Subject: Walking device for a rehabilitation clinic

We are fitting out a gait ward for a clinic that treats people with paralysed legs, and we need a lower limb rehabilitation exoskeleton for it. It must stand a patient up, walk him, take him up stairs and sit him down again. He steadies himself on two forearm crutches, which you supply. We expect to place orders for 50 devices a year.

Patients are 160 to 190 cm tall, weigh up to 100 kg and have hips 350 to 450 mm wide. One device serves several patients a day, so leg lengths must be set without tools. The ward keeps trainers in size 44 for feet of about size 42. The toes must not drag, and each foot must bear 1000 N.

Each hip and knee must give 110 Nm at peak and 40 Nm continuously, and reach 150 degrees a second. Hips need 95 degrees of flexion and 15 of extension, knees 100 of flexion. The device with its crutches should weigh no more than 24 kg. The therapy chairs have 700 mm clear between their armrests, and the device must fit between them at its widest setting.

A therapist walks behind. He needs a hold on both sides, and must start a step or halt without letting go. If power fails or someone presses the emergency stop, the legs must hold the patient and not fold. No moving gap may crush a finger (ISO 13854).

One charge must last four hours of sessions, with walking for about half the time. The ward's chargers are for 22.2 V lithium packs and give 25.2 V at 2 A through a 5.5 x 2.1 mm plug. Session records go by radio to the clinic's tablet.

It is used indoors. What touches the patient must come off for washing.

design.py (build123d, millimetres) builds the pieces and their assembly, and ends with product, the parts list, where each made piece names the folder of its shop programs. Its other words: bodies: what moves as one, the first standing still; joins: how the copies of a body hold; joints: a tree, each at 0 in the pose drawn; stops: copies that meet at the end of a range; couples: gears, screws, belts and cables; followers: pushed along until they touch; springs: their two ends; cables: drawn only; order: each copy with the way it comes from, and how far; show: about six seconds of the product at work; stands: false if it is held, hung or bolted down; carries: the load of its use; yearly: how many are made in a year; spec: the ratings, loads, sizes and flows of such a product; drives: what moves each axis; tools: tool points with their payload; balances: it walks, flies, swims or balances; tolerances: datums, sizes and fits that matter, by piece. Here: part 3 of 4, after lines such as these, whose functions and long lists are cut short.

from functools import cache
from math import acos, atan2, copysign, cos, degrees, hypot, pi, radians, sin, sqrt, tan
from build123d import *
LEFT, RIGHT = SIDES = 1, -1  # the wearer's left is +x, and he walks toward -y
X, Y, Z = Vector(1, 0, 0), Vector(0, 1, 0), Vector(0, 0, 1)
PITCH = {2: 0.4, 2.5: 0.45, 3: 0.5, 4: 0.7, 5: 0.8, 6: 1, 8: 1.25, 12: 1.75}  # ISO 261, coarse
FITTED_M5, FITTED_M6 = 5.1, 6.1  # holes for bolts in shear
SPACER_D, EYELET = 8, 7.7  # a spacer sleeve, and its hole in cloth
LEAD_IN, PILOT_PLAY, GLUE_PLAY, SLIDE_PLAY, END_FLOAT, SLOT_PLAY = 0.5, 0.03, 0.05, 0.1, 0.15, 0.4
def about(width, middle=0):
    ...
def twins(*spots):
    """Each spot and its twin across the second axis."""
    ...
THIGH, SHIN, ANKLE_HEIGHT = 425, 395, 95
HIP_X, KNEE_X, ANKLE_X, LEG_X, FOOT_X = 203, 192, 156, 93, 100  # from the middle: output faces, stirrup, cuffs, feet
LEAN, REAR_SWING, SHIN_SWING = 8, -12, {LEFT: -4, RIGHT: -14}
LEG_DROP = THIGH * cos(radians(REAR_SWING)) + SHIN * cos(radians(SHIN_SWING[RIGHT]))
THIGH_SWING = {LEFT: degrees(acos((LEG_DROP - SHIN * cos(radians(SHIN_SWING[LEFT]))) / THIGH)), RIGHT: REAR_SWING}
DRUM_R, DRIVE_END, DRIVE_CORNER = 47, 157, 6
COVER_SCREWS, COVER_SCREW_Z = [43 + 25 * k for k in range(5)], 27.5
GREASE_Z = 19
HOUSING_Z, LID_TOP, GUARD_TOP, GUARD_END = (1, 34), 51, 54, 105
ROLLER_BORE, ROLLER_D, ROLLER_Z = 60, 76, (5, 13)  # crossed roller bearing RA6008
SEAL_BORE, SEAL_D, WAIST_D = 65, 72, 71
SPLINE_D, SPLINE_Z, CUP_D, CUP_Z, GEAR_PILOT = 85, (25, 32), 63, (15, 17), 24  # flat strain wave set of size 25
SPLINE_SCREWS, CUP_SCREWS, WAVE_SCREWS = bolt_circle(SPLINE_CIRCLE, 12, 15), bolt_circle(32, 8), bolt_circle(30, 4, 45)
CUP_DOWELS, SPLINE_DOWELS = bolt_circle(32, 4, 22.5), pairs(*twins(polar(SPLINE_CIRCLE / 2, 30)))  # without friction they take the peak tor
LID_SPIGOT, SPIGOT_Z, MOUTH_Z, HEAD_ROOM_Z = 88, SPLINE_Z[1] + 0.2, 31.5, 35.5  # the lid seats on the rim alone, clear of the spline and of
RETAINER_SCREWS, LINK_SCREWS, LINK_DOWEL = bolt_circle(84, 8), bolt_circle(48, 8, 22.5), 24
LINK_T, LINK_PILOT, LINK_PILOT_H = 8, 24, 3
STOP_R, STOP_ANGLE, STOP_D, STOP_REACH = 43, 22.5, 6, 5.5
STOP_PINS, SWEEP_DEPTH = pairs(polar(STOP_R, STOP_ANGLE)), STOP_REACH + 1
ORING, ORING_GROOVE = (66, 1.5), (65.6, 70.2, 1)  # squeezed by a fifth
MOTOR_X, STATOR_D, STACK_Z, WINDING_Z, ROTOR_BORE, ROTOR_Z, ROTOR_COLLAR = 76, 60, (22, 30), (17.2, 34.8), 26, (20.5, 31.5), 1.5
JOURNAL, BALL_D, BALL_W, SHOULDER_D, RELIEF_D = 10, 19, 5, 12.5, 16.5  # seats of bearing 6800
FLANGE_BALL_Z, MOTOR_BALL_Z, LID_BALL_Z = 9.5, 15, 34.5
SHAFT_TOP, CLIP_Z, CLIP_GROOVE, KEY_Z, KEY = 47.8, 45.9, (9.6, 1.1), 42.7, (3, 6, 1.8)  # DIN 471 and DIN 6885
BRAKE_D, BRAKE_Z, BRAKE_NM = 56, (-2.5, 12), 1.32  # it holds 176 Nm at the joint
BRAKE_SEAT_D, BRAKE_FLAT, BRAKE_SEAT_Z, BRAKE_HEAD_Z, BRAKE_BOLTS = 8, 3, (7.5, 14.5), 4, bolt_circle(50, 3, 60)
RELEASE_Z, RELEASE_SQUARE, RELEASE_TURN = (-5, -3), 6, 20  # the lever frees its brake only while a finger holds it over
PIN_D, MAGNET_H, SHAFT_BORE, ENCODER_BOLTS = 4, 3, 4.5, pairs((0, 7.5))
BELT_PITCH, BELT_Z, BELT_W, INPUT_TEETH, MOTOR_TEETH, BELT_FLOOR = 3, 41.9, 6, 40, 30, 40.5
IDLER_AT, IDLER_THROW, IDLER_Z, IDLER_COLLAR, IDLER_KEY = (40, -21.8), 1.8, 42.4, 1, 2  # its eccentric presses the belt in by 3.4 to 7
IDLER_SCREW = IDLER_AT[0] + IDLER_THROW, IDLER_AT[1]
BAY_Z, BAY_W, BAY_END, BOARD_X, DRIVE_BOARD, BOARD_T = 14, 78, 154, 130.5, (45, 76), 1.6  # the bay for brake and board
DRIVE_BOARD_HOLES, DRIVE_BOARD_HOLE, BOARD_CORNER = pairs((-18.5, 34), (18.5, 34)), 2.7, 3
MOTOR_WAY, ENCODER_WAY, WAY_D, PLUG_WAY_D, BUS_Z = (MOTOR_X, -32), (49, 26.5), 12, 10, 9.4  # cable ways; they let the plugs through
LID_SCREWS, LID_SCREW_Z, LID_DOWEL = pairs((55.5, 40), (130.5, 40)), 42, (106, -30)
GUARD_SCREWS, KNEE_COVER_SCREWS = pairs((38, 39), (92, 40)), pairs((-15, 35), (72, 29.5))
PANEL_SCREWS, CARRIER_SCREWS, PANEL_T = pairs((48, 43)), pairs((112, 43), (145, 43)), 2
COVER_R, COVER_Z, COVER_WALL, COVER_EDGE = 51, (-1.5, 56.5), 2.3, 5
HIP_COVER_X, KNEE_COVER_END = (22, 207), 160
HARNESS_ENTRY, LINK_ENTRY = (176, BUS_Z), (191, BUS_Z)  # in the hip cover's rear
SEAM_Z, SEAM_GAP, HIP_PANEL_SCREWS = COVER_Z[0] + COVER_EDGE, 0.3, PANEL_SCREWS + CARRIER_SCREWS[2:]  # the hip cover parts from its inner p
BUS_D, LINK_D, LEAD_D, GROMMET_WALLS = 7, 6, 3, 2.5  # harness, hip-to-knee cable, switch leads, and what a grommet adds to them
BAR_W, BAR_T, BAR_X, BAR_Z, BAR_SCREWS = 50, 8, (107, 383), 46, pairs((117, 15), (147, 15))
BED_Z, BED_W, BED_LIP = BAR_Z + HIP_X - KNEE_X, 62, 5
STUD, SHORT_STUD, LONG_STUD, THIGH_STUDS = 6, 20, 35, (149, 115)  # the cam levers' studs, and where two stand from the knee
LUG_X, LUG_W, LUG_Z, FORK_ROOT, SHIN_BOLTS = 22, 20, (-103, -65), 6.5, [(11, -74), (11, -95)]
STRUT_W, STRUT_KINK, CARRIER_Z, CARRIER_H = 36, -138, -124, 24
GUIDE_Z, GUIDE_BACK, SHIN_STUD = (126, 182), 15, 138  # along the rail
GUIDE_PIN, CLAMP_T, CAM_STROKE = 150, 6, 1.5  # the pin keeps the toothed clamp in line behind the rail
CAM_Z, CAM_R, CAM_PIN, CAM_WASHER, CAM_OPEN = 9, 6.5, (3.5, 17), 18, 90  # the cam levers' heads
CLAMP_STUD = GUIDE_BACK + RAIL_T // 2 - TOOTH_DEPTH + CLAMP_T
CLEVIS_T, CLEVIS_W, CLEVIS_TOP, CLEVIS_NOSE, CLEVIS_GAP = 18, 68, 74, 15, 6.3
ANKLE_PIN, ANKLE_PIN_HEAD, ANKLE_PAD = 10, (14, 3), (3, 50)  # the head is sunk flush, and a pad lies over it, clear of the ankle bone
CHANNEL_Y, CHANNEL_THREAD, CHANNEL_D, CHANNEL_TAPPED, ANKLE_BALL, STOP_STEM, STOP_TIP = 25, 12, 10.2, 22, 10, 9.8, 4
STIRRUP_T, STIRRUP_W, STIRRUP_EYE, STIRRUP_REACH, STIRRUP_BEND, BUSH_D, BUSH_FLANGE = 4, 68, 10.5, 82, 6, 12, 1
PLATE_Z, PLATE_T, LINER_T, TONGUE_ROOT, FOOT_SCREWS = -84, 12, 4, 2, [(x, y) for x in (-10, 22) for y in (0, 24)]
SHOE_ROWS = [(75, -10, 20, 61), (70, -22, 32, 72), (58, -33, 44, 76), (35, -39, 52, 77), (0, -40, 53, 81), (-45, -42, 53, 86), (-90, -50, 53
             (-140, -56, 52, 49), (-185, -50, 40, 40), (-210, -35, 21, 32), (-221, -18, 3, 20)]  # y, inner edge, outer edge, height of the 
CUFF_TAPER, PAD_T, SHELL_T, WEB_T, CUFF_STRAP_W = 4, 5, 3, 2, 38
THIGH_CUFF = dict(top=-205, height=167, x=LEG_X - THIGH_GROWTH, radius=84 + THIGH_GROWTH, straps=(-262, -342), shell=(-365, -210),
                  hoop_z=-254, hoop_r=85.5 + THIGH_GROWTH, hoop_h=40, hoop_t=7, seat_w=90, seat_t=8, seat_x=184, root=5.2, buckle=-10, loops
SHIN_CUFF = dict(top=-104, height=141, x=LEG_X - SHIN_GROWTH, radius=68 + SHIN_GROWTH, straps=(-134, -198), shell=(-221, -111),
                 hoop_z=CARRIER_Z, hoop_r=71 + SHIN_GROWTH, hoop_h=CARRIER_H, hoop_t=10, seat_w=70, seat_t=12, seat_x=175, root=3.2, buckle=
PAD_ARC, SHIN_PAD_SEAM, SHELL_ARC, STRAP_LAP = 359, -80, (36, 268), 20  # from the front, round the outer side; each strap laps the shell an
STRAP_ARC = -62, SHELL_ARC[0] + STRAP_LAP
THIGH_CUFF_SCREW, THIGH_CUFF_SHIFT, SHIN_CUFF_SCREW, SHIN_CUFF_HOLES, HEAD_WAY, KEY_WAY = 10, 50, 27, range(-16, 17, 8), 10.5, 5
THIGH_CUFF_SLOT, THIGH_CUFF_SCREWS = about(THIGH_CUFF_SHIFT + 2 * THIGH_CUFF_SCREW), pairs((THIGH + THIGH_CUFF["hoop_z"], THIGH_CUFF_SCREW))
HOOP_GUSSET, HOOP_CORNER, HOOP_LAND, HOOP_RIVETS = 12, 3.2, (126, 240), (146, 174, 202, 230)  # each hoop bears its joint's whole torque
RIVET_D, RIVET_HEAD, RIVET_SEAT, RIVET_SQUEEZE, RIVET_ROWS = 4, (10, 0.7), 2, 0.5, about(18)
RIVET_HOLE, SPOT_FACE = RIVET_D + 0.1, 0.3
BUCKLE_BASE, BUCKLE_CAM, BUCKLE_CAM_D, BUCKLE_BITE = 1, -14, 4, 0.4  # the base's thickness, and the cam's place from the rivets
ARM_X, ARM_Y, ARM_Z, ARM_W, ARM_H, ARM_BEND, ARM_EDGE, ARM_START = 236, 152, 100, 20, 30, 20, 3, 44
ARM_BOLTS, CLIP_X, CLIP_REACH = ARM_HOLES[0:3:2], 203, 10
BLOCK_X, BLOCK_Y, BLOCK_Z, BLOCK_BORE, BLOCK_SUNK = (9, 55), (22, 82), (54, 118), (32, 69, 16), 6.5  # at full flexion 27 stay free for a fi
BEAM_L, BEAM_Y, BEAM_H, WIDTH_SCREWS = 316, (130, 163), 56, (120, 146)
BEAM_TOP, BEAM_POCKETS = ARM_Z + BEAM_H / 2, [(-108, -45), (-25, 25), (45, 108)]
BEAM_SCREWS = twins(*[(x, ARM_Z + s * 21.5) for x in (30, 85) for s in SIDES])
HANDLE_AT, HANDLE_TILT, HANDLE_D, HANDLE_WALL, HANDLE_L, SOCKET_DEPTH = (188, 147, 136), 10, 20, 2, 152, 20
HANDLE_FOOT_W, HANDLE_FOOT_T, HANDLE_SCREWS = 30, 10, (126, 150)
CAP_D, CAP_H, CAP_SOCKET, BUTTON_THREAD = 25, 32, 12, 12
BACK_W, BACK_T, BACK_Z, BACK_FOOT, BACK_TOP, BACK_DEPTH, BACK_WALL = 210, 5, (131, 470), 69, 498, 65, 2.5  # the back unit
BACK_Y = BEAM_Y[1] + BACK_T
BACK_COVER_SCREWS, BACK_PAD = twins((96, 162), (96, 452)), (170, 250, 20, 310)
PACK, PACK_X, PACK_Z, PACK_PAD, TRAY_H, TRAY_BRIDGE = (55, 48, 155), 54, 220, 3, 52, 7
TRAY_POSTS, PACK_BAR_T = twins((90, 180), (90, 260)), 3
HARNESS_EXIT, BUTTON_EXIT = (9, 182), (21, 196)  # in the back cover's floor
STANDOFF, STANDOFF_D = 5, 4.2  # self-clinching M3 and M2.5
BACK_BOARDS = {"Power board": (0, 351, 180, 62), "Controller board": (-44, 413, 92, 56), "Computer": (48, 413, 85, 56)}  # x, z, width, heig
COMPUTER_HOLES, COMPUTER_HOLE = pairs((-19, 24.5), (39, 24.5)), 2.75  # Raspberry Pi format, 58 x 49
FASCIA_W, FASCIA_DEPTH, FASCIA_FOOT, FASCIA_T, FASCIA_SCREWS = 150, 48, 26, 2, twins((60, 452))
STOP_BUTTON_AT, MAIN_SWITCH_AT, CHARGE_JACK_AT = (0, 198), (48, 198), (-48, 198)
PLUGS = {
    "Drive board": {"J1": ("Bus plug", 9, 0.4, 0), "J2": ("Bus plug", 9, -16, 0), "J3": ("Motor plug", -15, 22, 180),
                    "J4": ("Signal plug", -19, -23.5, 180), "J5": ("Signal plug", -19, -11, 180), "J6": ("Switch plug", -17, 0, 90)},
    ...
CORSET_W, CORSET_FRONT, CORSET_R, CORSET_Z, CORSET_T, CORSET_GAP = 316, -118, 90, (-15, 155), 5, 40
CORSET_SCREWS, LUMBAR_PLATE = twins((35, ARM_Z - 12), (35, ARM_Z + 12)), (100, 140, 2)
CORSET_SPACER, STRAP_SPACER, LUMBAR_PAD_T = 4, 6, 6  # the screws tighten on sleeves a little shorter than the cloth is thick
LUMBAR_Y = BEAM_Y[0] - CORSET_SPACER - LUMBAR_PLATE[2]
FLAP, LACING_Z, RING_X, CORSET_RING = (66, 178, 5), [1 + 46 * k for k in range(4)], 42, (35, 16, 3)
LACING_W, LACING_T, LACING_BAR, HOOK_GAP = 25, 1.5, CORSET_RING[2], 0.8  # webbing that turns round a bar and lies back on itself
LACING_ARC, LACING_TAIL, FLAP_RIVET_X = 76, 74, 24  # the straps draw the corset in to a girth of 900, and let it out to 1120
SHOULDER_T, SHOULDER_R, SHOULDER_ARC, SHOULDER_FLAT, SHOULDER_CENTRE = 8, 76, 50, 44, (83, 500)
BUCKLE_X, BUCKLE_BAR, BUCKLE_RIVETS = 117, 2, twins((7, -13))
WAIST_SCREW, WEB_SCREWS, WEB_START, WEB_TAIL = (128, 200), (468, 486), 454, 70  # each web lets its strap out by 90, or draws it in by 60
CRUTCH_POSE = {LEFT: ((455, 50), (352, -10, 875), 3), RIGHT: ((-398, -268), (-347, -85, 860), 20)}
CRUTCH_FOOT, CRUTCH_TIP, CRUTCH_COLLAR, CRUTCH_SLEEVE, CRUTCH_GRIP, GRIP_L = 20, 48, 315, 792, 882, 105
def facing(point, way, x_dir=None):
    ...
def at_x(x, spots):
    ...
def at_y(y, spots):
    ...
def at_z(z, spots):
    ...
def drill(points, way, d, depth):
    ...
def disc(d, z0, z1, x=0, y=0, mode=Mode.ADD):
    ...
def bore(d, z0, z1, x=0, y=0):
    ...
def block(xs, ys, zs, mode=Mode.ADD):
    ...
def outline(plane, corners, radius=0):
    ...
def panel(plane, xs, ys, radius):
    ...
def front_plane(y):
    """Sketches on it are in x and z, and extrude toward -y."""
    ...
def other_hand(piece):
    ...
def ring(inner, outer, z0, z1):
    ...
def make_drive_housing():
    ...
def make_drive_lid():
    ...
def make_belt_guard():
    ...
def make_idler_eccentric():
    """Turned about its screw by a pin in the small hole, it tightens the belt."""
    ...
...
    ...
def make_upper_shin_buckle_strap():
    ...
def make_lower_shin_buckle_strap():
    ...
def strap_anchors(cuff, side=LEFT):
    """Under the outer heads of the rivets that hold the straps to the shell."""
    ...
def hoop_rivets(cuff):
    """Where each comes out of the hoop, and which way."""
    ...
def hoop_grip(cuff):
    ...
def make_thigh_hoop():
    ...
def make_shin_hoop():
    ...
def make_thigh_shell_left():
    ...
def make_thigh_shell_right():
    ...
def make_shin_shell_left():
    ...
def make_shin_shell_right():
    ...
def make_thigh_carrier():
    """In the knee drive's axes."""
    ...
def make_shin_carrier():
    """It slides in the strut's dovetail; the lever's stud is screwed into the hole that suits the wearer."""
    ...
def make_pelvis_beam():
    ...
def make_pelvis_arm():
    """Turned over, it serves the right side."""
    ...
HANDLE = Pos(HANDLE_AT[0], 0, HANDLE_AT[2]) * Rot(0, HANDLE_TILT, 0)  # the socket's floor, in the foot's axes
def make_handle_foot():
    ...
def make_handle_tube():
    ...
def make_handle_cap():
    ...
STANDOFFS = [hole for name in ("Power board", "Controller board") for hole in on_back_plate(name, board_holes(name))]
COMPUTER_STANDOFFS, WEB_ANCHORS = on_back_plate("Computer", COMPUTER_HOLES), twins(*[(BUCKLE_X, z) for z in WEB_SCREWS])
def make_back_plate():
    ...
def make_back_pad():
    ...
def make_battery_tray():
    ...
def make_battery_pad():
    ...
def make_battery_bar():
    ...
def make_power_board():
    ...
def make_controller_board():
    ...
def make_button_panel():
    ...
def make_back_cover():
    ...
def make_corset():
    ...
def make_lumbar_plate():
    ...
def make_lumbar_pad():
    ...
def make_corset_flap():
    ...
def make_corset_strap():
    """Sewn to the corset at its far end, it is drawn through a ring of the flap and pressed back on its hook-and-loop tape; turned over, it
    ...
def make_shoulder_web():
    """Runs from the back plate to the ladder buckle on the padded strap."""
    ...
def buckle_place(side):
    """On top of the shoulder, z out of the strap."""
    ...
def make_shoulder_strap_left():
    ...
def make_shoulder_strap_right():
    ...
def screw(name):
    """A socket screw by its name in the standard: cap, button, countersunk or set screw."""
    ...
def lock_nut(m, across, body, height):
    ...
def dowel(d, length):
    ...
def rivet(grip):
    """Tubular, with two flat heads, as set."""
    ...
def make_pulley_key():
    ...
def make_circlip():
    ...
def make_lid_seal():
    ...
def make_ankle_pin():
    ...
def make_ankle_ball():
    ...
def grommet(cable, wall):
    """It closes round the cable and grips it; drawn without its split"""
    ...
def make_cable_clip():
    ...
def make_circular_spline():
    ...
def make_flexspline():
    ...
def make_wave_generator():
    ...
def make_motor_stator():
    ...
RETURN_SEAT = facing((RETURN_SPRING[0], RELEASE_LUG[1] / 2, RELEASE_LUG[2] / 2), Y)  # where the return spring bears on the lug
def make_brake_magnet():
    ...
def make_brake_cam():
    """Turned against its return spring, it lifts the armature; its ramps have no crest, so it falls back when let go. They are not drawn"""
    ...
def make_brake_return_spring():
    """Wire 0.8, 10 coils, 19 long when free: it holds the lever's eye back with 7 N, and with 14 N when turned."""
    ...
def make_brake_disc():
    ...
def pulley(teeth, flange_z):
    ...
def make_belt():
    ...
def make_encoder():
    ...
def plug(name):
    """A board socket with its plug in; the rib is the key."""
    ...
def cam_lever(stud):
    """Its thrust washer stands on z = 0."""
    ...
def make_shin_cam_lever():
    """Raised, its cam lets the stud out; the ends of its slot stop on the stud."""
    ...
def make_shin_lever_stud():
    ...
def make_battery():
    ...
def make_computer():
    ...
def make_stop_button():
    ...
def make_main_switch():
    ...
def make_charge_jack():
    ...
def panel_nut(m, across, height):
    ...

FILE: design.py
def make_handle_button():
    with BuildPart() as button:
        disc(BUTTON_THREAD, -14, 0)
        disc(15, 0, 1.5)
        disc(9, 0, 3.5)
    return button.part


def make_handle_grip():
    with BuildPart() as grip:
        disc(27, SOCKET_DEPTH + 1, HANDLE_L - CAP_SOCKET - 1)
        fillet(grip.edges().filter_by(GeomType.CIRCLE), 2)
        bore(0.97 * HANDLE_D, 0, HANDLE_L)
    return grip.part


def bowed(shape, radius, low, high):
    """An outline in x and y, bent about y to lie on a cuff of that radius, from low to high above it."""
    with BuildPart() as piece:
        with BuildSketch(Plane.XZ), Locations((0, -radius)):
            Circle(radius + high)
            Circle(radius + low, mode=Mode.SUBTRACT)
        extrude(amount=radius, both=True)
        extrude(shape, radius / 2, both=True, mode=Mode.INTERSECT)
    return piece.part


def buckle_radius(cuff):
    return cuff["radius"] + WEB_T + (sum(cuff["straps"]) / 2 - cuff["top"]) * sin(radians(CUFF_TAPER))


def buckle_cam(cuff):
    """The place of the cam's axis over the buckle's base."""
    radius = buckle_radius(cuff)
    return Pos(0, 0, -radius) * Rot(0, degrees(BUCKLE_CAM / radius), 0) * Pos(0, 0, radius + BUCKLE_BASE + WEB_T - BUCKLE_BITE + BUCKLE_CAM_D / 2)


def buckle_base(cuff):
    """The strap comes from -x over the base, and its pull draws the cam tighter; the cam's teeth are not drawn"""
    inside = CUFF_STRAP_W / 2 + 0.5
    with BuildPart() as base:
        add(bowed(panel(Plane.XY, (BUCKLE_CAM - 6, 7), about(2 * (inside + BUCKLE_BASE)), 1), buckle_radius(cuff), 0, BUCKLE_BASE))
        with Locations(buckle_cam(cuff)):
            Cylinder(BUCKLE_CAM_D / 2, 2 * inside, rotation=(90, 0, 0))
            for s in SIDES:
                block(about(8), (s * inside, s * (inside + BUCKLE_BASE)), (-BUCKLE_CAM_D - 0.3, 3))
        drill([(0, y, -1) for y in RIVET_ROWS], Z, RIVET_HOLE, BUCKLE_BASE + 2)
    return base.part


def buckle_lever(cuff, shape):
    """It lies closed over the strap's tail, its nose along x."""
    under = BUCKLE_BASE + WEB_T + SEAM_GAP
    add(bowed(shape, buckle_radius(cuff), under, under + 5))
    with Locations(buckle_cam(cuff)):
        Cylinder(BUCKLE_CAM_D / 2, 2 * CUFF_STRAP_W, rotation=(90, 0, 0), mode=Mode.SUBTRACT)


def make_thigh_buckle():
    with BuildSketch() as shape:
        with BuildLine():
            Spline((-21, 17), (5, 18.5), (29, 14.5), (38, 0), (29, -14.5), (5, -18.5), (-21, -17))
            Line((-21, -17), (-21, 17))
        make_face()
        with Locations((-11, 0)):
            RectangleRounded(48, 20, 6, mode=Mode.SUBTRACT)
        with Locations((25, 0)):
            Ellipse(5.5, 8, mode=Mode.SUBTRACT)
    with BuildPart() as lever:
        buckle_lever(THIGH_CUFF, shape.sketch)
    return lever.part


def make_shin_buckle():
    with BuildSketch() as shape:
        with BuildLine():
            Spline((39, 0), (33, 10), (9, 13), (-9, 16), (-20, 0), (-9, -16), (9, -13), (33, -10), periodic=True)
        make_face()
        for x, d in ((-6, 9), (15, 5)):
            with Locations((x, 0)):
                Circle(d / 2, mode=Mode.SUBTRACT)
    with BuildPart() as lever:
        buckle_lever(SHIN_CUFF, shape.sketch)
    return lever.part


def wire_loop(length, width, wire):
    """Lies on z = 0, its long sides along y."""
    with BuildPart() as loop:
        extrude(panel(Plane.XY, about(width), about(length), wire + 2), wire)
        extrude(panel(Plane.XY, about(width - 2 * wire), about(length - 2 * wire), 2), wire, mode=Mode.SUBTRACT)
        fillet(loop.edges().group_by(Axis.Z)[0] + loop.edges().group_by(Axis.Z)[-1], 0.4 * wire)
    return loop.part


def chafe(length, width, wire, rivet_x=0, rise=0):
    """The riveted tab that holds one side of such a loop."""
    across, eye = about(length - 2 * wire - 5), (-width / 2 - 1, wire + 0.3 - width / 2)
    ends = *eye, *about(RIVET_HEAD[0] + 2, rivet_x)
    with BuildPart() as tab:
        extrude(panel(Plane.XY.offset(rise), (min(ends), max(ends)), across, 1), RIVET_SEAT)
        block(eye, across, (0, wire + 1))
        add(wire_loop(length, width, wire), mode=Mode.SUBTRACT)
        bore(RIVET_HOLE, rise, rise + RIVET_SEAT, rivet_x)
    return tab.part


def make_ladder_buckle():
    """The web turns round the bar, and its pull nips its own tail under the bridge."""
    width, length, height, bridge = 34, 42, 7, 13
    with BuildPart() as buckle:
        extrude(panel(Plane.XY, about(width), about(length), 3), height)
        block(about(LACING_W + 1), (BUCKLE_BAR - 6, bridge), (0, height), Mode.SUBTRACT)
        block(about(LACING_W + 1), (bridge, length), (0, 4), Mode.SUBTRACT)
        with Locations(facing((0, BUCKLE_BAR, LACING_T + LACING_BAR / 2), X)):
            Cylinder(LACING_BAR / 2, LACING_W + 2)
        drill(at_z(RIVET_SEAT, BUCKLE_RIVETS), Z, HEAD_WAY, height)
        drill(at_z(0, BUCKLE_RIVETS), Z, RIVET_HOLE, height)
    return buckle.part


def shoe_last(inset):
    """The upper's outside, or with an inset the room in it."""
    with BuildPart() as last:
        for k, (y, inner, outer, height) in enumerate(SHOE_ROWS):
            middle, half, top = (inner + outer) / 2, (outer - inner) / 2 - inset, height - inset
            y += inset * ((k >= len(SHOE_ROWS) - 2) - (k < 2))
            with BuildSketch(Plane(front_plane(y).location * Pos(middle, PLATE_Z))):
                with BuildLine():
                    side = [(half, -inset), (0.98 * half, 0.4 * top), (0.85 * half, 0.75 * top), (0.5 * half, 0.95 * top)]
                    Spline(*side, (0, top), *[(-x, z) for x, z in side[::-1]])
                    Line((-half, -inset), (half, -inset))
                make_face()
        loft()
    return last.part


@cache
def make_shoe_upper_left():
    outside, inside = shoe_last(0), shoe_last(3)
    with BuildPart() as upper:
        add(outside)
        add(inside, mode=Mode.SUBTRACT)
        extrude(panel(Plane.XY.offset(PLATE_Z + 10), (-33, 48), (-52, 60), 34), ANKLE_HEIGHT, mode=Mode.SUBTRACT)
        extrude(panel(Plane.YZ, about(STIRRUP_W + 8), (stirrup_line()[2][1], 0), 4), ANKLE_X - FOOT_X, mode=Mode.SUBTRACT)  # the stirrup holds the collar down
        for y, z in ((-62, 81), (-78, 73.5), (-94, 66), (-110, 59), (-126, 53)):  # laces
            with Locations(facing((2, y, PLATE_Z + z), X)):
                Cylinder(2.2, 38)
    return upper.part


@cache
def make_shoe_sole_left():
    edge = [(inner - 2, y) for y, inner, _, _ in SHOE_ROWS[2:-1]] + [(-8, -224)] + [(outer + 2, y) for y, _, outer, _ in SHOE_ROWS[-2:1:-1]] + [(5, 79)]
    with BuildPart() as sole:
        with BuildSketch(Plane.XY.offset(-ANKLE_HEIGHT)):
            with BuildLine():
                Spline(*edge, periodic=True)
            make_face()
        extrude(amount=ANKLE_HEIGHT + PLATE_Z)
        extrude(outline(Plane.YZ, [(-160, -ANKLE_HEIGHT), (-230, -ANKLE_HEIGHT), (-230, 9 - ANKLE_HEIGHT)]), 70, both=True, mode=Mode.SUBTRACT)
    return sole.part


def make_crutch_tip():
    with BuildPart() as tip:
        revolve(outline(Plane.XZ, [(0, 0), (CRUTCH_FOOT, 0), (CRUTCH_FOOT, 12), (15, 26), (13, CRUTCH_TIP), (0, CRUTCH_TIP)]))
        bore(19, 12, CRUTCH_TIP)
    return tip.part


def make_crutch_handle():
    """Sleeve, grip and the open cuff behind the forearm, in one moulding."""
    stem = Pos(0, 0, CRUTCH_GRIP) * Rot(-22, 0, 0)
    with BuildPart() as handle:
        for y, width, height, drop in ((12, 24, 36, 2), (-25, 28, 34, 0), (-60, 32, 36, 0), (12 - GRIP_L, 30, 36, 0), (-GRIP_L, 35, 46, 3)):
            with BuildSketch(front_plane(y)), Locations((0, CRUTCH_GRIP - drop)):
                RectangleRounded(width, height, 11)
        loft()
        disc(29, CRUTCH_SLEEVE, CRUTCH_GRIP + 8)
        extrude(panel(Plane(stem), about(25), about(22), 8), 190)
        with BuildPart() as cuff:
            with Locations(stem):
                disc(94, 165, 240, y=-45)
                bore(86, 165, 240, y=-45)
            extrude(outline(Plane(stem * Plane.YZ.location), [(-72, 195), (-72, 245), (30, 245), (30, 150)], 20), 50, both=True, mode=Mode.INTERSECT)
        bore(22, CRUTCH_SLEEVE, CRUTCH_GRIP - 25)
    return handle.part


# ---- Where everything stands

HIPS = Pos(0, 0, ANKLE_HEIGHT + LEG_DROP)
TRUNK = HIPS * Rot(LEAN, 0, 0)
THIGHS = {s: HIPS * Rot(-THIGH_SWING[s], 0, 0) for s in SIDES}
SHINS = {s: THIGHS[s] * Pos(0, 0, -THIGH) * Rot(THIGH_SWING[s] - SHIN_SWING[s], 0, 0) for s in SIDES}
FEET = {s: SHINS[s] * Pos(0, 0, -SHIN) * Rot(SHIN_SWING[s], 0, 0) for s in SIDES}
TURNED = {LEFT: Rot(0, 0, 0), RIGHT: Rot(0, 0, 180)}  # a piece that serves both sides faces the other way on the right
FLIPPED = {LEFT: Rot(0, 0, 0), RIGHT: Rot(0, 180, 0)}  # or lies upside down there

HIP_DRIVES = [THIGHS[s] * facing((s * HIP_X, 0, 0), s * X, -Z) for s in SIDES]
KNEE_DRIVES = [THIGHS[s] * facing((s * KNEE_X, 0, -THIGH), s * X, Z) for s in SIDES]
DRIVES = HIP_DRIVES + KNEE_DRIVES
OUTPUTS = [TRUNK * facing((s * HIP_X, 0, 0), s * X, Z) for s in SIDES] + [SHINS[s] * facing((s * KNEE_X, 0, 0), s * X, -Z) for s in SIDES]
MOTORS = [drive * Pos(MOTOR_X, 0, 0) for drive in DRIVES]
SHAFTS = [frame for both in zip(DRIVES, MOTORS) for frame in both]
IDLERS = [drive * Pos(*IDLER_AT) for drive in DRIVES]
RELEASES = [motor * TURNED[s] for motor, s in zip(MOTORS, SIDES + SIDES[::-1])]  # y toward the rear
BRACKETS = [TRUNK * Pos(s * HIP_X, 0, 0) for s in SIDES]
LINKS = [SHINS[s] * Pos(s * KNEE_X, 0, 0) for s in SIDES]
STRUTS = [link * TURNED[s] for link, s in zip(LINKS, SIDES)]
GUIDES = [strut * GUIDE for strut in STRUTS]
ANKLES = [SHINS[s] * Pos(s * ANKLE_X, 0, -SHIN) for s in SIDES]
CLEVISES = [ankle * TURNED[s] for ankle, s in zip(ANKLES, SIDES)]
STIRRUPS = [FEET[s] * Pos(s * ANKLE_X, 0, 0) * TURNED[s] for s in SIDES]
SOLES = [FEET[s] * Pos(s * FOOT_X, 0, 0) for s in SIDES]
THIGH_CUFFS = [THIGHS[s] * Pos(s * THIGH_CUFF["x"], 0, 0) for s in SIDES]
SHIN_CUFFS = [SHINS[s] * Pos(s * SHIN_CUFF["x"], 0, 0) for s in SIDES]
HANDLE_FEET = [TRUNK * Pos(0, HANDLE_AT[1], 0) * TURNED[s] for s in SIDES]
HANDLES = [foot * HANDLE for foot in HANDLE_FEET]
CLIPS = [TRUNK * facing((s * CLIP_X, ARM_Y + (ARM_W - SLIDE_PLAY) / 2, ARM_Z), Y, X) for s in SIDES]
BOARDS = {name: [TRUNK * facing((x, BACK_Y + STANDOFF, z), Y, -X)] for name, (x, z, _, _) in BACK_BOARDS.items()}
BOARDS["Drive board"] = [drive * facing((BOARD_X, 0, BAY_Z), -Z, X) for drive in DRIVES]
SOCKETS = [(kind, board, k, ref, frame * Pos(x, y, BOARD_T) * Rot(0, 0, turn))
           for board, plugs in PLUGS.items() for k, frame in enumerate(BOARDS[board]) for ref, (kind, x, y, turn) in plugs.items()]


def crutch_place(side):
    tip, hand, turn = CRUTCH_POSE[side]
    up = (Vector(hand) - Vector(tip)).normalized()
    return facing((*tip, CRUTCH_FOOT * up.cross(Z).length), up, Y.cross(up)) * Rot(0, 0, turn)


CRUTCHES = [crutch_place(s) for s in SIDES]

SCREWS = {  # each piece's size, and how many a drive, a leg or the back takes
    "Retainer screw": ("ISO10642 M3x10", 8), "Flexspline screw": ("ISO4762 M4x10", 8), "Wave screw": ("ISO10642 M3x8", 4), "Spline screw": ("ISO4762 M3x12", 12),
    "Lid screw": ("ISO4762 M5x16", 4), "Guard screw": ("ISO10642 M3x8", 4), "Encoder screw": ("ISO4762 M2x4", 4), "Drive board screw": ("ISO4762 M2.5x6", 4),
    "Grease plug": ("ISO4026 M6x8", 2), "Link screw": ("ISO10642 M5x16", 8), "Hip panel screw": ("ISO7380 M4x8", 4), "Idler screw": ("ISO7380 M3x14", 1),
    "Brake screw": ("ISO4762 M2.5x12", 3), "Hip cover screw": ("ISO7380 M4x10", 10), "Knee cover screw": ("ISO7380 M3x6", 4), "Knee panel screw": ("ISO7380 M4x8", 2),
    "Carrier screw": ("ISO10642 M4x18", 4), "Bar screw": ("ISO10642 M6x18", 4), "Bed screw": ("ISO10642 M6x20", 4), "Thigh cuff screw": ("ISO7380 M5x16", 2),
    "Shin cuff screw": ("ISO7380 M5x25", 2), "Shin bolt": ("ISO7380 M6x35", 2), "Spring screw": ("ISO4026 M12x10", 1), "Foot screw": ("ISO10642 M5x12", len(FOOT_SCREWS)),
    "Arm bolt": ("ISO4762 M6x35", 2), "Width screw": ("ISO4762 M8x30", 2), "Handle foot screw": ("ISO4762 M6x20", 2), "Handle bolt": ("ISO7380 M5x40", 1),
    "Clip screw": ("ISO7380 M4x8", 1), "Strap screw": ("ISO7380 M5x12", 1), "Web screw": ("ISO7380 M5x8", len(WEB_SCREWS)), "Release screw": ("ISO7380 M4x6", 1),
    "Beam screw": ("ISO7380 M6x16", 8), "Corset screw": ("ISO7380 M5x12", 4), "Battery bar screw": ("ISO4762 M4x60", 4), "Board screw": ("ISO4762 M3x6", len(STANDOFFS)),
    "Button panel screw": ("ISO7380 M4x6", 2), "Back cover screw": ("ISO7380 M4x10", 4), "Computer screw": ("ISO4762 M2.5x6", len(COMPUTER_HOLES)),
}


def put(piece, frames, points=((0, 0, 0),), way=Z, x_dir=None):
    """A copy at each point of each frame, with its z along way."""
    return [frame * facing(point, way, x_dir) * piece for frame in frames for point in points]


def screws(name, frames, points=((0, 0, 0),), way=Z):
    return put(screw(SCREWS[name][0]), frames, points, way)


def plugs(name):
    return put(plug(name), [frame for kind, _, _, _, frame in SOCKETS if kind == name])


def strap_places(cuffs, arc):
    return [cuff * Rot(0, 0, s * sum(arc) / 2) for cuff, s in zip(cuffs, SIDES)]


def on_straps(cuffs, cuff, angle):
    """Places on the outside of each buckle strap."""
    return [frame * on_cuff(cuff, angle, z, WEB_T, s) for frame, s in zip(cuffs, SIDES) for z in cuff["straps"]]


def strap_rivets(cuffs, cuff):
    return put(rivet(SHELL_T + WEB_T - RIVET_SQUEEZE), [frame * anchor for frame, s in zip(cuffs, SIDES) for anchor in strap_anchors(cuff, s)])


def hoop_places(cuffs, cuff):
    return [frame * Pos(0, 0, cuff["hoop_z"]) * FLIPPED[s] for frame, s in zip(cuffs, SIDES)]


def on_hoops(cuffs, cuff):
    return [hoop * facing(point, way) for hoop in hoop_places(cuffs, cuff) for point, way in hoop_rivets(cuff)]


def on_shoulders():
    return [TRUNK * buckle_place(s) for s in SIDES]


if __name__ == "__main__":
    ball_inner, ball_outer, encoder = ring(JOURNAL, 12.9, 0, BALL_W), ring(13.3, BALL_D, 0, BALL_W), make_encoder()
    washer_m5, standoffs = ring(5.3, 15, 0, 1.2), {m: ring(m, STANDOFF_D, 0, BACK_T + STANDOFF) for m in (2.5, 3)}
    arm_rear, fascia_top = ARM_Y + (ARM_W - SLIDE_PLAY) / 2, BACK_Z[1]
    width_screws, strap_screws = twins(*[(x, ARM_Z) for x in WIDTH_SCREWS]), twins(WAIST_SCREW)
    strap_loop, on_flap = (CUFF_STRAP_W + 7, 24, 3.5), (FLAP_RIVET_X - RING_X, FLAP[2] - LACING_T)
    on_lacing = [TRUNK * facing((s * RING_X, CORSET_FRONT - LACING_T, z), -Y, s * X) for s in SIDES for z in LACING_Z]
    thigh_buckles, shin_buckles = on_straps(THIGH_CUFFS, THIGH_CUFF, THIGH_CUFF["buckle"]), on_straps(SHIN_CUFFS, SHIN_CUFF, SHIN_CUFF["buckle"])
    pull_loops = on_straps(THIGH_CUFFS, THIGH_CUFF, *THIGH_CUFF["loops"])
    buckle_rivet, on_base = rivet(WEB_T + BUCKLE_BASE - RIVET_SQUEEZE), [(0, y, BUCKLE_BASE) for y in RIVET_ROWS]
    assembly = Compound(children=[
        # The back and the pelvis
        TRUNK * make_pelvis_beam(),  # Pelvis beam-1
        *put(make_pelvis_arm(), [TRUNK * Pos(0, 0, ARM_Z) * FLIPPED[s] for s in SIDES]),  # Pelvis arm
        *put(ring(8.4, 16, 0, 1.6), [TRUNK], at_y(arm_rear, width_screws), Y),  # Width washer
        *screws("Width screw", [TRUNK], at_y(arm_rear + 1.6, width_screws), Y),  # Width screw
        *put(make_cable_clip(), CLIPS),  # Cable clip
        *screws("Clip screw", CLIPS, [(0, 0, 1)]),  # Clip screw
        BRACKETS[0] * make_hip_bracket_left(),  # Hip bracket left-1
        BRACKETS[1] * make_hip_bracket_right(),  # Hip bracket right-1
        *screws("Arm bolt", [TRUNK * facing((s * (HIP_X + BLOCK_X[1] - BLOCK_SUNK), y, ARM_Z), s * X) for s in SIDES for y in ARM_BOLTS]),  # Arm bolt
        *put(make_handle_foot(), HANDLE_FEET),  # Handle foot
        *screws("Handle foot screw", HANDLE_FEET, [(x, 0, BEAM_TOP + HANDLE_FOOT_T) for x in HANDLE_SCREWS]),  # Handle foot screw
        *put(make_handle_tube(), HANDLES),  # Handle tube
        *screws("Handle bolt", [h * facing((0, -s * HANDLE_FOOT_W / 2, SOCKET_DEPTH / 2), -s * Y) for h, s in zip(HANDLES, SIDES)]),  # Handle bolt
        *put(lock_nut(5, 8, 4.7, 6.2), [h * facing((0, s * HANDLE_FOOT_W / 2, SOCKET_DEPTH / 2), s * Y) for h, s in zip(HANDLES, SIDES)]),  # Handle nut
        *put(make_handle_grip(), HANDLES),  # Handle grip
        *put(make_handle_cap(), HANDLES, [(0, 0, HANDLE_L - CAP_SOCKET)]),  # Handle cap
        *put(make_handle_button(), HANDLES, [(0, 0, HANDLE_L - CAP_SOCKET + CAP_H)]),  # Handle button
        TRUNK * make_back_plate(),  # Back plate-1
        *screws("Beam screw", [TRUNK], at_y(BACK_Y, BEAM_SCREWS), Y),  # Beam screw
        TRUNK * make_back_pad(),  # Back pad-1
        TRUNK * make_battery_tray(),  # Battery tray-1
        *put(make_battery_pad(), [TRUNK], [p for y in (0, TRAY_H - PACK_PAD) for p in at_y(BACK_Y + y, twins((PACK_X, PACK_Z)))]),  # Battery pad
        *put(make_battery(), [TRUNK], at_y(BACK_Y + (TRAY_H - PACK[1]) / 2, twins((PACK_X, PACK_Z)))),  # Battery
        *put(make_battery_bar(), [TRUNK], [(0, BACK_Y + TRAY_H, z) for x, z in TRAY_POSTS if x > 0]),  # Battery bar
        *screws("Battery bar screw", [TRUNK], at_y(BACK_Y + TRAY_H + PACK_BAR_T, TRAY_POSTS), Y),  # Battery bar screw
        *put(standoffs[3], [TRUNK], at_y(BEAM_Y[1], STANDOFFS), Y),  # Standoff
        *put(standoffs[2.5], [TRUNK], at_y(BEAM_Y[1], COMPUTER_STANDOFFS), Y),  # Computer standoff
        BOARDS["Power board"][0] * make_power_board(),  # Power board-1
        BOARDS["Controller board"][0] * make_controller_board(),  # Controller board-1
        BOARDS["Computer"][0] * make_computer(),  # Computer-1
        *screws("Board screw", [TRUNK], at_y(BACK_Y + STANDOFF + BOARD_T, STANDOFFS), Y),  # Board screw
        *screws("Computer screw", [TRUNK], at_y(BACK_Y + STANDOFF + BOARD_T, COMPUTER_STANDOFFS), Y),  # Computer screw
        TRUNK * make_button_panel(),  # Button panel-1
        *screws("Button panel screw", [TRUNK], at_y(BACK_Y + FASCIA_T, FASCIA_SCREWS), Y),  # Button panel screw
        TRUNK * Pos(*STOP_BUTTON_AT, fascia_top) * make_stop_button(),  # Emergency stop-1
        TRUNK * facing((*STOP_BUTTON_AT, fascia_top - FASCIA_T), -Z) * panel_nut(16, 19, 4),  # Emergency stop nut-1
        TRUNK * Pos(*MAIN_SWITCH_AT, fascia_top) * make_main_switch(),  # Main switch-1
        TRUNK * Pos(*CHARGE_JACK_AT, fascia_top) * make_charge_jack(),  # Charge jack-1
        TRUNK * facing((*CHARGE_JACK_AT, fascia_top - FASCIA_T), -Z) * panel_nut(8, 13, 4),  # Charge jack nut-1
        TRUNK * make_back_cover(),  # Back cover-1
        *put(ring(4, 5, -6, 0), [TRUNK], at_y(BACK_Y, BACK_COVER_SCREWS), -Y),  # Cover insert
        *screws("Back cover screw", [TRUNK], at_y(BEAM_Y[1], BACK_COVER_SCREWS), -Y),  # Back cover screw
        *put(grommet(BUS_D, BACK_WALL), [TRUNK], at_z(BACK_Z[0], twins(HARNESS_EXIT)), -Z),  # Harness grommet
        *put(grommet(LEAD_D, BACK_WALL), [TRUNK], at_z(BACK_Z[0], twins(BUTTON_EXIT)), -Z),  # Button lead grommet
        # Corset and shoulder straps
        TRUNK * make_corset(),  # Corset-1
        *put(ring(5.3, SPACER_D, 0, CORSET_SPACER), [TRUNK], at_y(BEAM_Y[0], CORSET_SCREWS), -Y),  # Corset spacer
        TRUNK * make_lumbar_plate(),  # Lumbar plate-1
        *screws("Corset screw", [TRUNK], at_y(LUMBAR_Y, CORSET_SCREWS), -Y),  # Corset screw
        TRUNK * make_lumbar_pad(),  # Lumbar pad-1
        TRUNK * make_corset_flap(),  # Corset flap-1
        *put(make_corset_strap(), [TRUNK * Pos(0, 0, z) * FLIPPED[s] for s in SIDES for z in LACING_Z]),  # Corset strap
        *put(wire_loop(*CORSET_RING), on_lacing),  # Corset ring
        *put(chafe(*CORSET_RING, *on_flap), on_lacing),  # Corset chafe
        *put(rivet(FLAP[2] + RIVET_SEAT - RIVET_SQUEEZE), on_lacing, [(on_flap[0], 0, on_flap[1] + RIVET_SEAT)]),  # Corset rivet
        TRUNK * make_shoulder_strap_left(),  # Shoulder strap left-1
        TRUNK * make_shoulder_strap_right(),  # Shoulder strap right-1
        *put(ring(5.3, SPACER_D, 0, STRAP_SPACER), [TRUNK], at_y(BEAM_Y[1], strap_screws), -Y),  # Strap spacer
        *put(washer_m5, [TRUNK], at_y(BEAM_Y[1] - STRAP_SPACER, strap_screws), -Y),  # Strap washer
        *screws("Strap screw", [TRUNK], at_y(BEAM_Y[1] - STRAP_SPACER - 1.2, strap_screws), -Y),  # Strap screw
        *put(make_ladder_buckle(), on_shoulders()),  # Ladder buckle
        *put(rivet(SHOULDER_T + RIVET_SEAT - RIVET_SQUEEZE), on_shoulders(), at_z(RIVET_SEAT, BUCKLE_RIVETS)),  # Shoulder rivet
        *put(make_shoulder_web(), [TRUNK], at_z(0, twins((BUCKLE_X, 0)))),  # Shoulder web
        *put(washer_m5, [TRUNK], at_y(BACK_Y + LACING_T, WEB_ANCHORS), Y),  # Web washer
        *screws("Web screw", [TRUNK], at_y(BACK_Y + LACING_T + 1.2, WEB_ANCHORS), Y),  # Web screw
        # The four drives: left hip, right hip, left knee, right knee
        *put(make_drive_housing(), DRIVES),  # Drive housing
        *put(make_output_flange(), OUTPUTS),  # Output flange
        *put(ring(ROLLER_BORE, 67.8, *ROLLER_Z), OUTPUTS),  # Output bearing inner
        *put(ring(68.2, ROLLER_D, *ROLLER_Z), DRIVES),  # Output bearing outer
        *put(make_seal_sleeve(), OUTPUTS),  # Seal sleeve
        *put(make_bearing_retainer(), DRIVES),  # Bearing retainer
        *put(ring(SEAL_BORE, SEAL_D, HOUSING_Z[0], ROLLER_Z[0] - 0.5), DRIVES),  # Lip seal
        *screws("Retainer screw", DRIVES, at_z(HOUSING_Z[0], RETAINER_SCREWS), -Z),  # Retainer screw
        *put(dowel(STOP_D, 18), DRIVES, at_z(-STOP_REACH, STOP_PINS)),  # Stop pin
        *put(dowel(5, 14), OUTPUTS, [(LINK_DOWEL, 0, -7)]),  # Link dowel
        *screws("Link screw", OUTPUTS, at_z(-LINK_T, LINK_SCREWS), -Z),  # Link screw
        *put(make_flexspline(), OUTPUTS),  # Flexspline
        *put(dowel(4, 8), OUTPUTS, at_z(CUP_Z[1], CUP_DOWELS), -Z),  # Flexspline dowel
        *screws("Flexspline screw", OUTPUTS, at_z(CUP_Z[1], CUP_SCREWS)),  # Flexspline screw
        *put(make_circular_spline(), DRIVES),  # Circular spline
        *put(dowel(3, 12), DRIVES, at_z(SPLINE_Z[0] - 6, SPLINE_DOWELS)),  # Spline dowel
        *screws("Spline screw", DRIVES, at_z(SPLINE_Z[1], SPLINE_SCREWS)),  # Spline screw
        *put(make_wave_generator(), DRIVES),  # Wave generator
        *put(make_input_shaft(), DRIVES),  # Input shaft
        *screws("Wave screw", DRIVES, at_z(HOUSING_Z[1], WAVE_SCREWS)),  # Wave screw
        *put(ball_inner, DRIVES, [(0, 0, FLANGE_BALL_Z)]),  # Flange bearing inner
        *put(ball_outer, DRIVES, [(0, 0, FLANGE_BALL_Z)]),  # Flange bearing outer
        *put(ball_inner, MOTORS, [(0, 0, MOTOR_BALL_Z)]),  # Motor bearing inner
        *put(ball_outer, MOTORS, [(0, 0, MOTOR_BALL_Z)]),  # Motor bearing outer
        *put(ball_inner, SHAFTS, [(0, 0, LID_BALL_Z)]),  # Lid bearing inner
        *put(ball_outer, SHAFTS, [(0, 0, LID_BALL_Z)]),  # Lid bearing outer
        *put(make_motor_stator(), MOTORS),  # Motor stator
        *put(ring(ROTOR_BORE, 36, *ROTOR_Z), MOTORS),  # Motor rotor
        *put(make_rotor_shaft(), MOTORS),  # Rotor shaft
        *put(make_drive_lid(), DRIVES),  # Drive lid
        *put(make_lid_seal(), DRIVES, [(0, 0, (SPLINE_Z[1] + SPIGOT_Z + ORING_GROOVE[2]) / 2)]),  # Lid O-ring
        *put(dowel(4, 10), DRIVES, at_z(HOUSING_Z[1] - 5, [LID_DOWEL])),  # Lid dowel
        *screws("Lid screw", DRIVES, at_z(LID_SCREW_Z, LID_SCREWS)),  # Lid screw
        *put(make_pulley_key(), SHAFTS),  # Pulley key
        *put(pulley(INPUT_TEETH, BELT_Z - 0.9), DRIVES),  # Input pulley
        *put(pulley(MOTOR_TEETH, BELT_Z + BELT_W + 0.2), MOTORS),  # Motor pulley
        *put(make_belt(), DRIVES),  # Belt
        *put(make_idler_eccentric(), IDLERS),  # Idler eccentric
        *put(ball_inner, IDLERS, [(0, 0, IDLER_Z)]),  # Idler bearing inner
        *put(ball_outer, IDLERS, [(0, 0, IDLER_Z)]),  # Idler bearing outer
        *screws("Idler screw", DRIVES, at_z(IDLER_Z + BALL_W + IDLER_COLLAR, [IDLER_SCREW])),  # Idler screw
        *put(make_circlip(), SHAFTS),  # Circlip
        *put(make_encoder_pin(), OUTPUTS),  # Encoder pin
        *put(ring(0, PIN_D, 0, MAGNET_H), OUTPUTS, [(0, 0, SHAFT_TOP - MAGNET_H)]),  # Joint magnet
        *put(ring(0, PIN_D, 0, MAGNET_H), MOTORS, [(0, 0, SHAFT_TOP - MAGNET_H)]),  # Motor magnet
        *put(make_belt_guard(), DRIVES),  # Belt guard
        *put(encoder, DRIVES),  # Joint encoder
        *put(encoder, MOTORS),  # Motor encoder
        *screws("Encoder screw", SHAFTS, at_z(LID_TOP - BOARD_T, ENCODER_BOLTS), -Z),  # Encoder screw
        *screws("Guard screw", DRIVES, at_z(GUARD_TOP, GUARD_SCREWS)),  # Guard screw
        *screws("Grease plug", [drive * facing((0, s * (DRUM_R - 0.2), GREASE_Z), s * Y) for drive in DRIVES for s in SIDES]),  # Grease plug
        *put(make_drive_board(), BOARDS["Drive board"]),  # Drive board
        *screws("Drive board screw", BOARDS["Drive board"], at_z(BOARD_T, DRIVE_BOARD_HOLES)),  # Drive board screw
        *plugs("Bus plug"),  # Bus plug
        *plugs("Motor plug"),  # Motor plug
        *plugs("Signal plug"),  # Signal plug
        *plugs("Sense plug"),  # Sense plug
        *plugs("Monitor plug"),  # Monitor plug
        *plugs("Computer plug"),  # Computer plug
        *plugs("Switch plug"),  # Switch plug
        *plugs("Battery plug"),  # Battery plug
        *put(make_brake_magnet(), MOTORS),  # Brake magnet
        *put(make_brake_disc(), MOTORS),  # Brake disc
        *put(make_brake_cam(), MOTORS),  # Brake cam
        *put(make_brake_return_spring(), [motor * RETURN_SEAT for motor in MOTORS]),  # Brake return spring
        *screws("Brake screw", MOTORS, at_z(BRAKE_HEAD_Z, BRAKE_BOLTS), -Z),  # Brake screw
        *put(make_release_lever(), RELEASES),  # Release lever
        *screws("Release screw", MOTORS, [(0, 0, RELEASE_Z[0])], -Z),  # Release screw
        # Thighs
        HIP_DRIVES[0] * make_hip_cover_left(),  # Hip cover left-1
        HIP_DRIVES[1] * make_hip_cover_right(),  # Hip cover right-1
        *screws("Hip cover screw", [drive * facing((x, s * COVER_R, COVER_SCREW_Z), s * Y) for drive in HIP_DRIVES for s in SIDES for x in COVER_SCREWS]),  # Hip cover screw
        *put(make_hip_panel(), HIP_DRIVES),  # Hip panel
        *screws("Hip panel screw", HIP_DRIVES, at_z(COVER_Z[0], HIP_PANEL_SCREWS), -Z),  # Hip panel screw
        *put(grommet(BUS_D, COVER_WALL), [d * facing(at_y(s * COVER_R, [HARNESS_ENTRY])[0], s * Y) for d, s in zip(HIP_DRIVES, SIDES)]),  # Entry grommet
        *put(grommet(LINK_D, COVER_WALL), [d * facing(at_y(s * COVER_R, [LINK_ENTRY])[0], s * Y) for d, s in zip(HIP_DRIVES, SIDES)]),  # Link grommet
        *put(grommet(LINK_D, COVER_WALL), KNEE_DRIVES, [(KNEE_COVER_END, 0, BUS_Z)], X),  # Knee grommet
        *put(make_thigh_bar(), HIP_DRIVES),  # Thigh bar
        *screws("Bar screw", HIP_DRIVES, at_z(BAR_Z + BAR_T, BAR_SCREWS)),  # Bar screw
        *put(make_slide_bed(), KNEE_DRIVES),  # Slide bed
        *screws("Bed screw", KNEE_DRIVES, at_z(BED_Z, BAR_SCREWS)),  # Bed screw
        *put(cam_lever(SHORT_STUD), [drive * facing((x, 0, BED_Z + BAR_T), Z, s * X) for drive in KNEE_DRIVES for x, s in zip(THIGH_STUDS, SIDES)]),  # Thigh cam lever
        KNEE_DRIVES[0] * make_knee_cover_left(),  # Knee cover left-1
        KNEE_DRIVES[1] * make_knee_cover_right(),  # Knee cover right-1
        *screws("Knee cover screw", KNEE_DRIVES, at_z(COVER_Z[1], KNEE_COVER_SCREWS)),  # Knee cover screw
        *put(make_knee_panel(), KNEE_DRIVES),  # Knee panel
        *screws("Knee panel screw", KNEE_DRIVES, at_z(HOUSING_Z[0] - PANEL_T, PANEL_SCREWS), -Z),  # Knee panel screw
        *put(make_thigh_carrier(), KNEE_DRIVES),  # Thigh carrier
        *screws("Carrier screw", KNEE_DRIVES, at_z(THIGH_CUFF["seat_x"] - KNEE_X, CARRIER_SCREWS), -Z),  # Carrier screw
        *put(make_thigh_hoop(), hoop_places(THIGH_CUFFS, THIGH_CUFF)),  # Thigh hoop
        *put(rivet(hoop_grip(THIGH_CUFF)), on_hoops(THIGH_CUFFS, THIGH_CUFF)),  # Thigh hoop rivet
        THIGH_CUFFS[0] * make_thigh_shell_left(),  # Thigh shell left-1
        THIGH_CUFFS[1] * make_thigh_shell_right(),  # Thigh shell right-1
        *screws("Thigh cuff screw", KNEE_DRIVES, at_z(THIGH_CUFF["seat_x"] - THIGH_CUFF["seat_t"] - KNEE_X, THIGH_CUFF_SCREWS), -Z),  # Thigh cuff screw
        *put(make_thigh_pad(), THIGH_CUFFS),  # Thigh pad
        *put(make_upper_thigh_strap(), strap_places(THIGH_CUFFS, STRAP_ARC)),  # Upper thigh strap
        *put(make_lower_thigh_strap(), strap_places(THIGH_CUFFS, STRAP_ARC)),  # Lower thigh strap
        *put(make_upper_thigh_buckle_strap(), strap_places(THIGH_CUFFS, buckle_arc(THIGH_CUFF))),  # Upper thigh buckle strap
        *put(make_lower_thigh_buckle_strap(), strap_places(THIGH_CUFFS, buckle_arc(THIGH_CUFF))),  # Lower thigh buckle strap
        *strap_rivets(THIGH_CUFFS, THIGH_CUFF),  # Thigh strap rivet
        *put(buckle_base(THIGH_CUFF), thigh_buckles),  # Thigh buckle base
        *put(make_thigh_buckle(), thigh_buckles),  # Thigh buckle
        *put(buckle_rivet, thigh_buckles, on_base),  # Thigh buckle rivet
        *put(wire_loop(*strap_loop), pull_loops),  # Strap loop
        *put(chafe(*strap_loop), pull_loops),  # Strap chafe
        *put(rivet(WEB_T + RIVET_SEAT - RIVET_SQUEEZE), pull_loops, [(0, 0, RIVET_SEAT)]),  # Strap chafe rivet
        # Shins
        LINKS[0] * make_knee_link_left(),  # Knee link left-1
        LINKS[1] * make_knee_link_right(),  # Knee link right-1
        *put(make_shin_strut(), STRUTS),  # Shin strut
        *screws("Shin bolt", [link * facing((s * x, -STRUT_W / 2, z), -Y) for link, s in zip(LINKS, SIDES) for x, z in SHIN_BOLTS]),  # Shin bolt
        *put(make_shin_carrier(), STRUTS),  # Shin carrier
        *put(cam_lever(LONG_STUD), STRUTS, [(LUG_X, 0, CARRIER_Z)], X, -Z),  # Cuff cam lever
        *put(make_shin_hoop(), hoop_places(SHIN_CUFFS, SHIN_CUFF)),  # Shin hoop
        *put(rivet(hoop_grip(SHIN_CUFF)), on_hoops(SHIN_CUFFS, SHIN_CUFF)),  # Shin hoop rivet
        SHIN_CUFFS[0] * make_shin_shell_left(),  # Shin shell left-1
        SHIN_CUFFS[1] * make_shin_shell_right(),  # Shin shell right-1
        *screws("Shin cuff screw", STRUTS, at_x(SHIN_CUFF["seat_x"] - SHIN_CUFF["seat_t"] - KNEE_X, twins((SHIN_CUFF_SCREW, CARRIER_Z))), -X),  # Shin cuff screw
        *put(make_shin_pad(), [cuff * Rot(0, 0, s * SHIN_PAD_SEAM) for cuff, s in zip(SHIN_CUFFS, SIDES)]),  # Shin pad
        *put(make_upper_shin_strap(), strap_places(SHIN_CUFFS, STRAP_ARC)),  # Upper shin strap
        *put(make_lower_shin_strap(), strap_places(SHIN_CUFFS, STRAP_ARC)),  # Lower shin strap
        *put(make_upper_shin_buckle_strap(), strap_places(SHIN_CUFFS, buckle_arc(SHIN_CUFF))),  # Upper shin buckle strap
        *put(make_lower_shin_buckle_strap(), strap_places(SHIN_CUFFS, buckle_arc(SHIN_CUFF))),  # Lower shin buckle strap
        *strap_rivets(SHIN_CUFFS, SHIN_CUFF),  # Shin strap rivet
        *put(buckle_base(SHIN_CUFF), shin_buckles),  # Shin buckle base
        *put(make_shin_buckle(), shin_buckles),  # Shin buckle
        *put(buckle_rivet, shin_buckles, on_base),  # Shin buckle rivet
        *put(make_lower_shin(), CLEVISES),  # Lower shin
        *put(dowel(STUD, 20), GUIDES, [(GUIDE_BACK - CLAMP_STUD, 0, GUIDE_PIN)], X),  # Guide pin
        *put(make_rail_clamp(), GUIDES),  # Rail clamp
        *put(make_shin_cam_lever(), GUIDES, [(GUIDE_BACK, 0, SHIN_STUD)], X, -Z),  # Shin cam lever
        *put(make_shin_lever_stud(), GUIDES, [(GUIDE_BACK, 0, SHIN_STUD)], X, -Z),  # Shin lever stud
        *put(ring(FITTED_M6, CAM_WASHER, 0, CAM_Z - CAM_R), GUIDES, [(GUIDE_BACK, 0, SHIN_STUD)], X),  # Shin lever washer
        # Ankles and feet
        *put(make_stirrup(), STIRRUPS),  # Stirrup
        *put(make_ankle_bush(), STIRRUPS, way=X),  # Ankle bush
        *put(ring(ANKLE_PIN, 16, 0, 1), STIRRUPS, [(-STIRRUP_T / 2, 0, 0)], -X),  # Ankle washer
        *put(make_ankle_pin(), CLEVISES, [(-CLEVIS_T / 2, 0, 0)], -X),  # Ankle pin
        *put(lock_nut(8, 13, 6.8, 9.2), CLEVISES, [(CLEVIS_T / 2, 0, 0)], X),  # Ankle nut
        *put(make_ankle_pad(), CLEVISES),  # Ankle pad
        *put(make_ankle_stop(), ANKLES, [(0, -CHANNEL_Y, 0)]),  # Ankle stop

        *put(make_ankle_ball(), [ankle * Pos(0, CHANNEL_Y, ball_height(-SHIN_SWING[s])) for ankle, s in zip(ANKLES, SIDES)]),  # Ankle ball
        ANKLES[0] * Pos(0, CHANNEL_Y, spring_foot(LEFT)) * make_ankle_spring_left(),  # Ankle spring left-1
        ANKLES[1] * Pos(0, CHANNEL_Y, spring_foot(RIGHT)) * make_ankle_spring_right(),  # Ankle spring right-1
        *screws("Spring screw", ANKLES, [(0, CHANNEL_Y, CLEVIS_TOP)]),  # Spring screw
        SOLES[0] * Pos(0, 0, PLATE_Z) * make_foot_plate_left(),  # Foot plate left-1
        SOLES[1] * Pos(0, 0, PLATE_Z) * make_foot_plate_right(),  # Foot plate right-1
        *screws("Foot screw", [sole * facing((s * x, y, PLATE_Z), -Z) for sole, s in zip(SOLES, SIDES) for x, y in FOOT_SCREWS]),  # Foot screw
        SOLES[0] * Pos(0, 0, PLATE_Z) * make_foot_liner_left(),  # Foot liner left-1
        SOLES[1] * Pos(0, 0, PLATE_Z) * make_foot_liner_right(),  # Foot liner right-1
        SOLES[0] * make_shoe_sole_left(),  # Shoe sole left-1
        SOLES[0] * make_shoe_upper_left(),  # Shoe upper left-1
        SOLES[1] * other_hand(make_shoe_sole_left()),  # Shoe sole right-1
        SOLES[1] * other_hand(make_shoe_upper_left()),  # Shoe upper right-1
        # Crutches
        *put(make_crutch_tip(), CRUTCHES),  # Crutch tip
        *put(ring(16.6, 19, 12, CRUTCH_COLLAR + 130), CRUTCHES),  # Crutch lower tube
        *put(ring(19, 22, CRUTCH_COLLAR, CRUTCH_GRIP - 25), CRUTCHES),  # Crutch upper tube
        *put(ring(22, 26, CRUTCH_COLLAR - 8, CRUTCH_COLLAR + 10), CRUTCHES),  # Crutch collar
        *put(make_crutch_handle(), CRUTCHES),  # Crutch handle
        *put(ring(0, 21, 0, 2), CRUTCHES, [(0, -GRIP_L, CRUTCH_GRIP - 3)], -Y),  # Crutch reflector
    ])


# ---- The product

HANDS = "left", "right"
COUNT = {name: count for name, (_, count) in SCREWS.items()} | {
    "Stop pin": 2, "Lid bearing inner": 2, "Lid bearing outer": 2, "Pulley key": 2, "Circlip": 2, "Thigh cam lever": 2, "Width washer": 2,
    **{f"{limb} {piece}": count for limb in ("Thigh", "Shin") for piece, count in (
        ("buckle", 2), ("buckle base", 2), ("buckle rivet", 4), ("strap rivet", 8), ("hoop rivet", len(HOOP_RIVETS)))},
    "Strap loop": 2, "Strap chafe": 2, "Strap chafe rivet": 2, "Shoulder rivet": len(BUCKLE_RIVETS), "Web washer": len(WEB_SCREWS), "Flexspline dowel": len(CUP_DOWELS),
    "Spline dowel": len(SPLINE_DOWELS), "Corset spacer": 4, "Corset strap": 4, "Corset ring": 4, "Corset chafe": 4, "Corset rivet": 4,
    "Standoff": len(STANDOFFS), "Computer standoff": len(COMPUTER_HOLES), "Cover insert": 4}
HANDED = "Hip bracket", "Hip cover", "Knee cover", "Thigh shell", "Knee link", "Shin shell", "Ankle spring", "Foot plate", "Foot liner", "Shoe sole", "Shoe upper", "Shoulder strap"
DRIVE_NAMES = [f"{hand} {joint}" for joint in ("hip", "knee") for hand in HANDS]
DRIVE_BODIES = [f"{hand} {body}" for body in ("upper thigh", "lower thigh") for hand in HANDS]
CRUTCH = "Crutch tip", "Crutch lower tube", "Crutch upper tube", "Crutch collar", "Crutch handle", "Crutch reflector"


def named(k, *pieces):
    """The copies of those pieces in drive k, or in leg k."""
    return [name for piece in pieces for name in
            ([f"{piece} {HANDS[k]}-1"] if piece in HANDED else [f"{piece}-{k * COUNT.get(piece, 1) + i + 1}" for i in range(COUNT.get(piece, 1))])]


def both(*pieces):
    return named(0, *pieces) + named(1, *pieces)


def plugs_on(board, k=0):
    return [f"{kind}-{sum(other[0] == kind for other in SOCKETS[:i + 1])}" for i, (kind, on, number, _, _) in enumerate(SOCKETS) if (on, number) == (board, k)]


def spot(frame, point=(0, 0, 0)):
    return [round(v, 3) for v in (frame * Pos(*point)).position]


def heading(frame, way):
    return [round(v, 6) for v in ((frame * Pos(*way)).position - frame.position).normalized()]


def made(material, finish, *names):
    return {name: {"folder": name.lower().replace(" ", "_"), "material": material, "finish": finish} for name in names}


def bought(name, grams, finish, material, **more):
    return {"bought": name, "grams": grams, "finish": finish, "material": material, **more}


def thread(male, d, start, end, pitch=None):
    return {"male": male, "d": d, "pitch": pitch or PITCH[d], "from": start, "to": end}


BRIGHT, DARK, COVERS, CLOTH, CHROME = "aluminium", "#2a2a2b anodised", "#2b2d30 plastic", "black fabric", "stainless steel"
MOTOR = "frameless brushless motor 60 x 8, 24 V 210 W, 0.5 Nm (1.3 Nm peak), 4000 rpm"
REDUCER = "strain wave reducer CSD-25-100-2A with reamed dowel holes, 47 Nm rated, 110 Nm peak"
ROLLERS = "crossed roller bearing RA6008, 60 x 76 x 8"
BRAKE = f"spring-applied brake {BRAKE_D} x 14.5 with self-returning hand release, 24 V 7 W, {BRAKE_NM} Nm"
CLAMP_LEVER = f"cam lever M6 x {CLAMP_STUD}, 70 long, stroke {CAM_STROKE}"
STICK = "telescopic forearm crutch"

PIECES = {
    **made("aluminium 7075-T6", BRIGHT, "Drive housing", "Drive lid", "Output flange", "Bearing retainer", "Hip bracket left", "Hip bracket right", "Foot plate left", "Foot plate right"),
    **made("aluminium 7075-T6", "#77736f anodised", "Pelvis arm"),
    **made("aluminium 7075-T6", DARK, "Slide bed", "Knee link left", "Knee link right", "Shin strut", "Lower shin", "Thigh hoop", "Shin hoop", "Back plate"),
    **made("aluminium 6061-T6", DARK, "Pelvis beam", "Thigh carrier", "Shin carrier"),
    **made("aluminium 6061-T6", BRIGHT, "Handle foot", "Handle tube", "Handle cap", "Belt guard"),
    **made("aluminium 5052-H32", DARK, "Knee panel", "Button panel", "Battery bar", "Lumbar plate"),
    **made("wear steel 450 HB", "#2a2a2b zinc steel", "Thigh bar"),
    **made("stainless steel 303", CHROME, "Input shaft", "Rotor shaft", "Encoder pin", "Idler eccentric"),
    **made("stainless steel 420", CHROME, "Seal sleeve", "Stirrup", "Ankle stop"),
    **made("stainless steel 304", CHROME, "Rail clamp", "Release lever"),
    **made("phosphor bronze", "bronze", "Ankle bush"),
    **made("spring steel", "steel", "Ankle spring left", "Ankle spring right"),
    **made("PA12", COVERS, "Hip cover left", "Hip cover right", "Hip panel", "Knee cover left", "Knee cover right", "Back cover", "Battery tray"),
    **made("PA12", "#1b1d20 plastic", "Thigh shell left", "Thigh shell right", "Shin shell left", "Shin shell right"),
    **made("fabric", CLOTH, "Corset", "Thigh pad", "Shin pad"),
    **made("fabric", "black webbing", "Corset flap", "Corset strap", "Shoulder strap left", "Shoulder strap right", "Shoulder web",
           *[f"{row} {limb} {strap}" for strap in ("strap", "buckle strap") for limb in ("thigh", "shin") for row in ("Upper", "Lower")]),
    **made("foam", "black foam", "Back pad", "Lumbar pad", "Battery pad", "Foot liner left", "Foot liner right", "Ankle pad"),
    **made("FR4", "green", "Drive board", "Power board", "Controller board"),
    **{name: {"bought": size} for name, (size, _) in SCREWS.items()},
    **{name: {"bought": SCREWS[name][0], "finish": CHROME} for name in ("Hip cover screw", "Shin bolt")},
    "Grease plug": {"bought": SCREWS["Grease plug"][0], "finish": "blackened steel"},
    **{f"{place} bearing {race}": {"bought": "BEARING 6800"} for place in ("Flange", "Motor", "Lid", "Idler") for race in ("inner", "outer")},
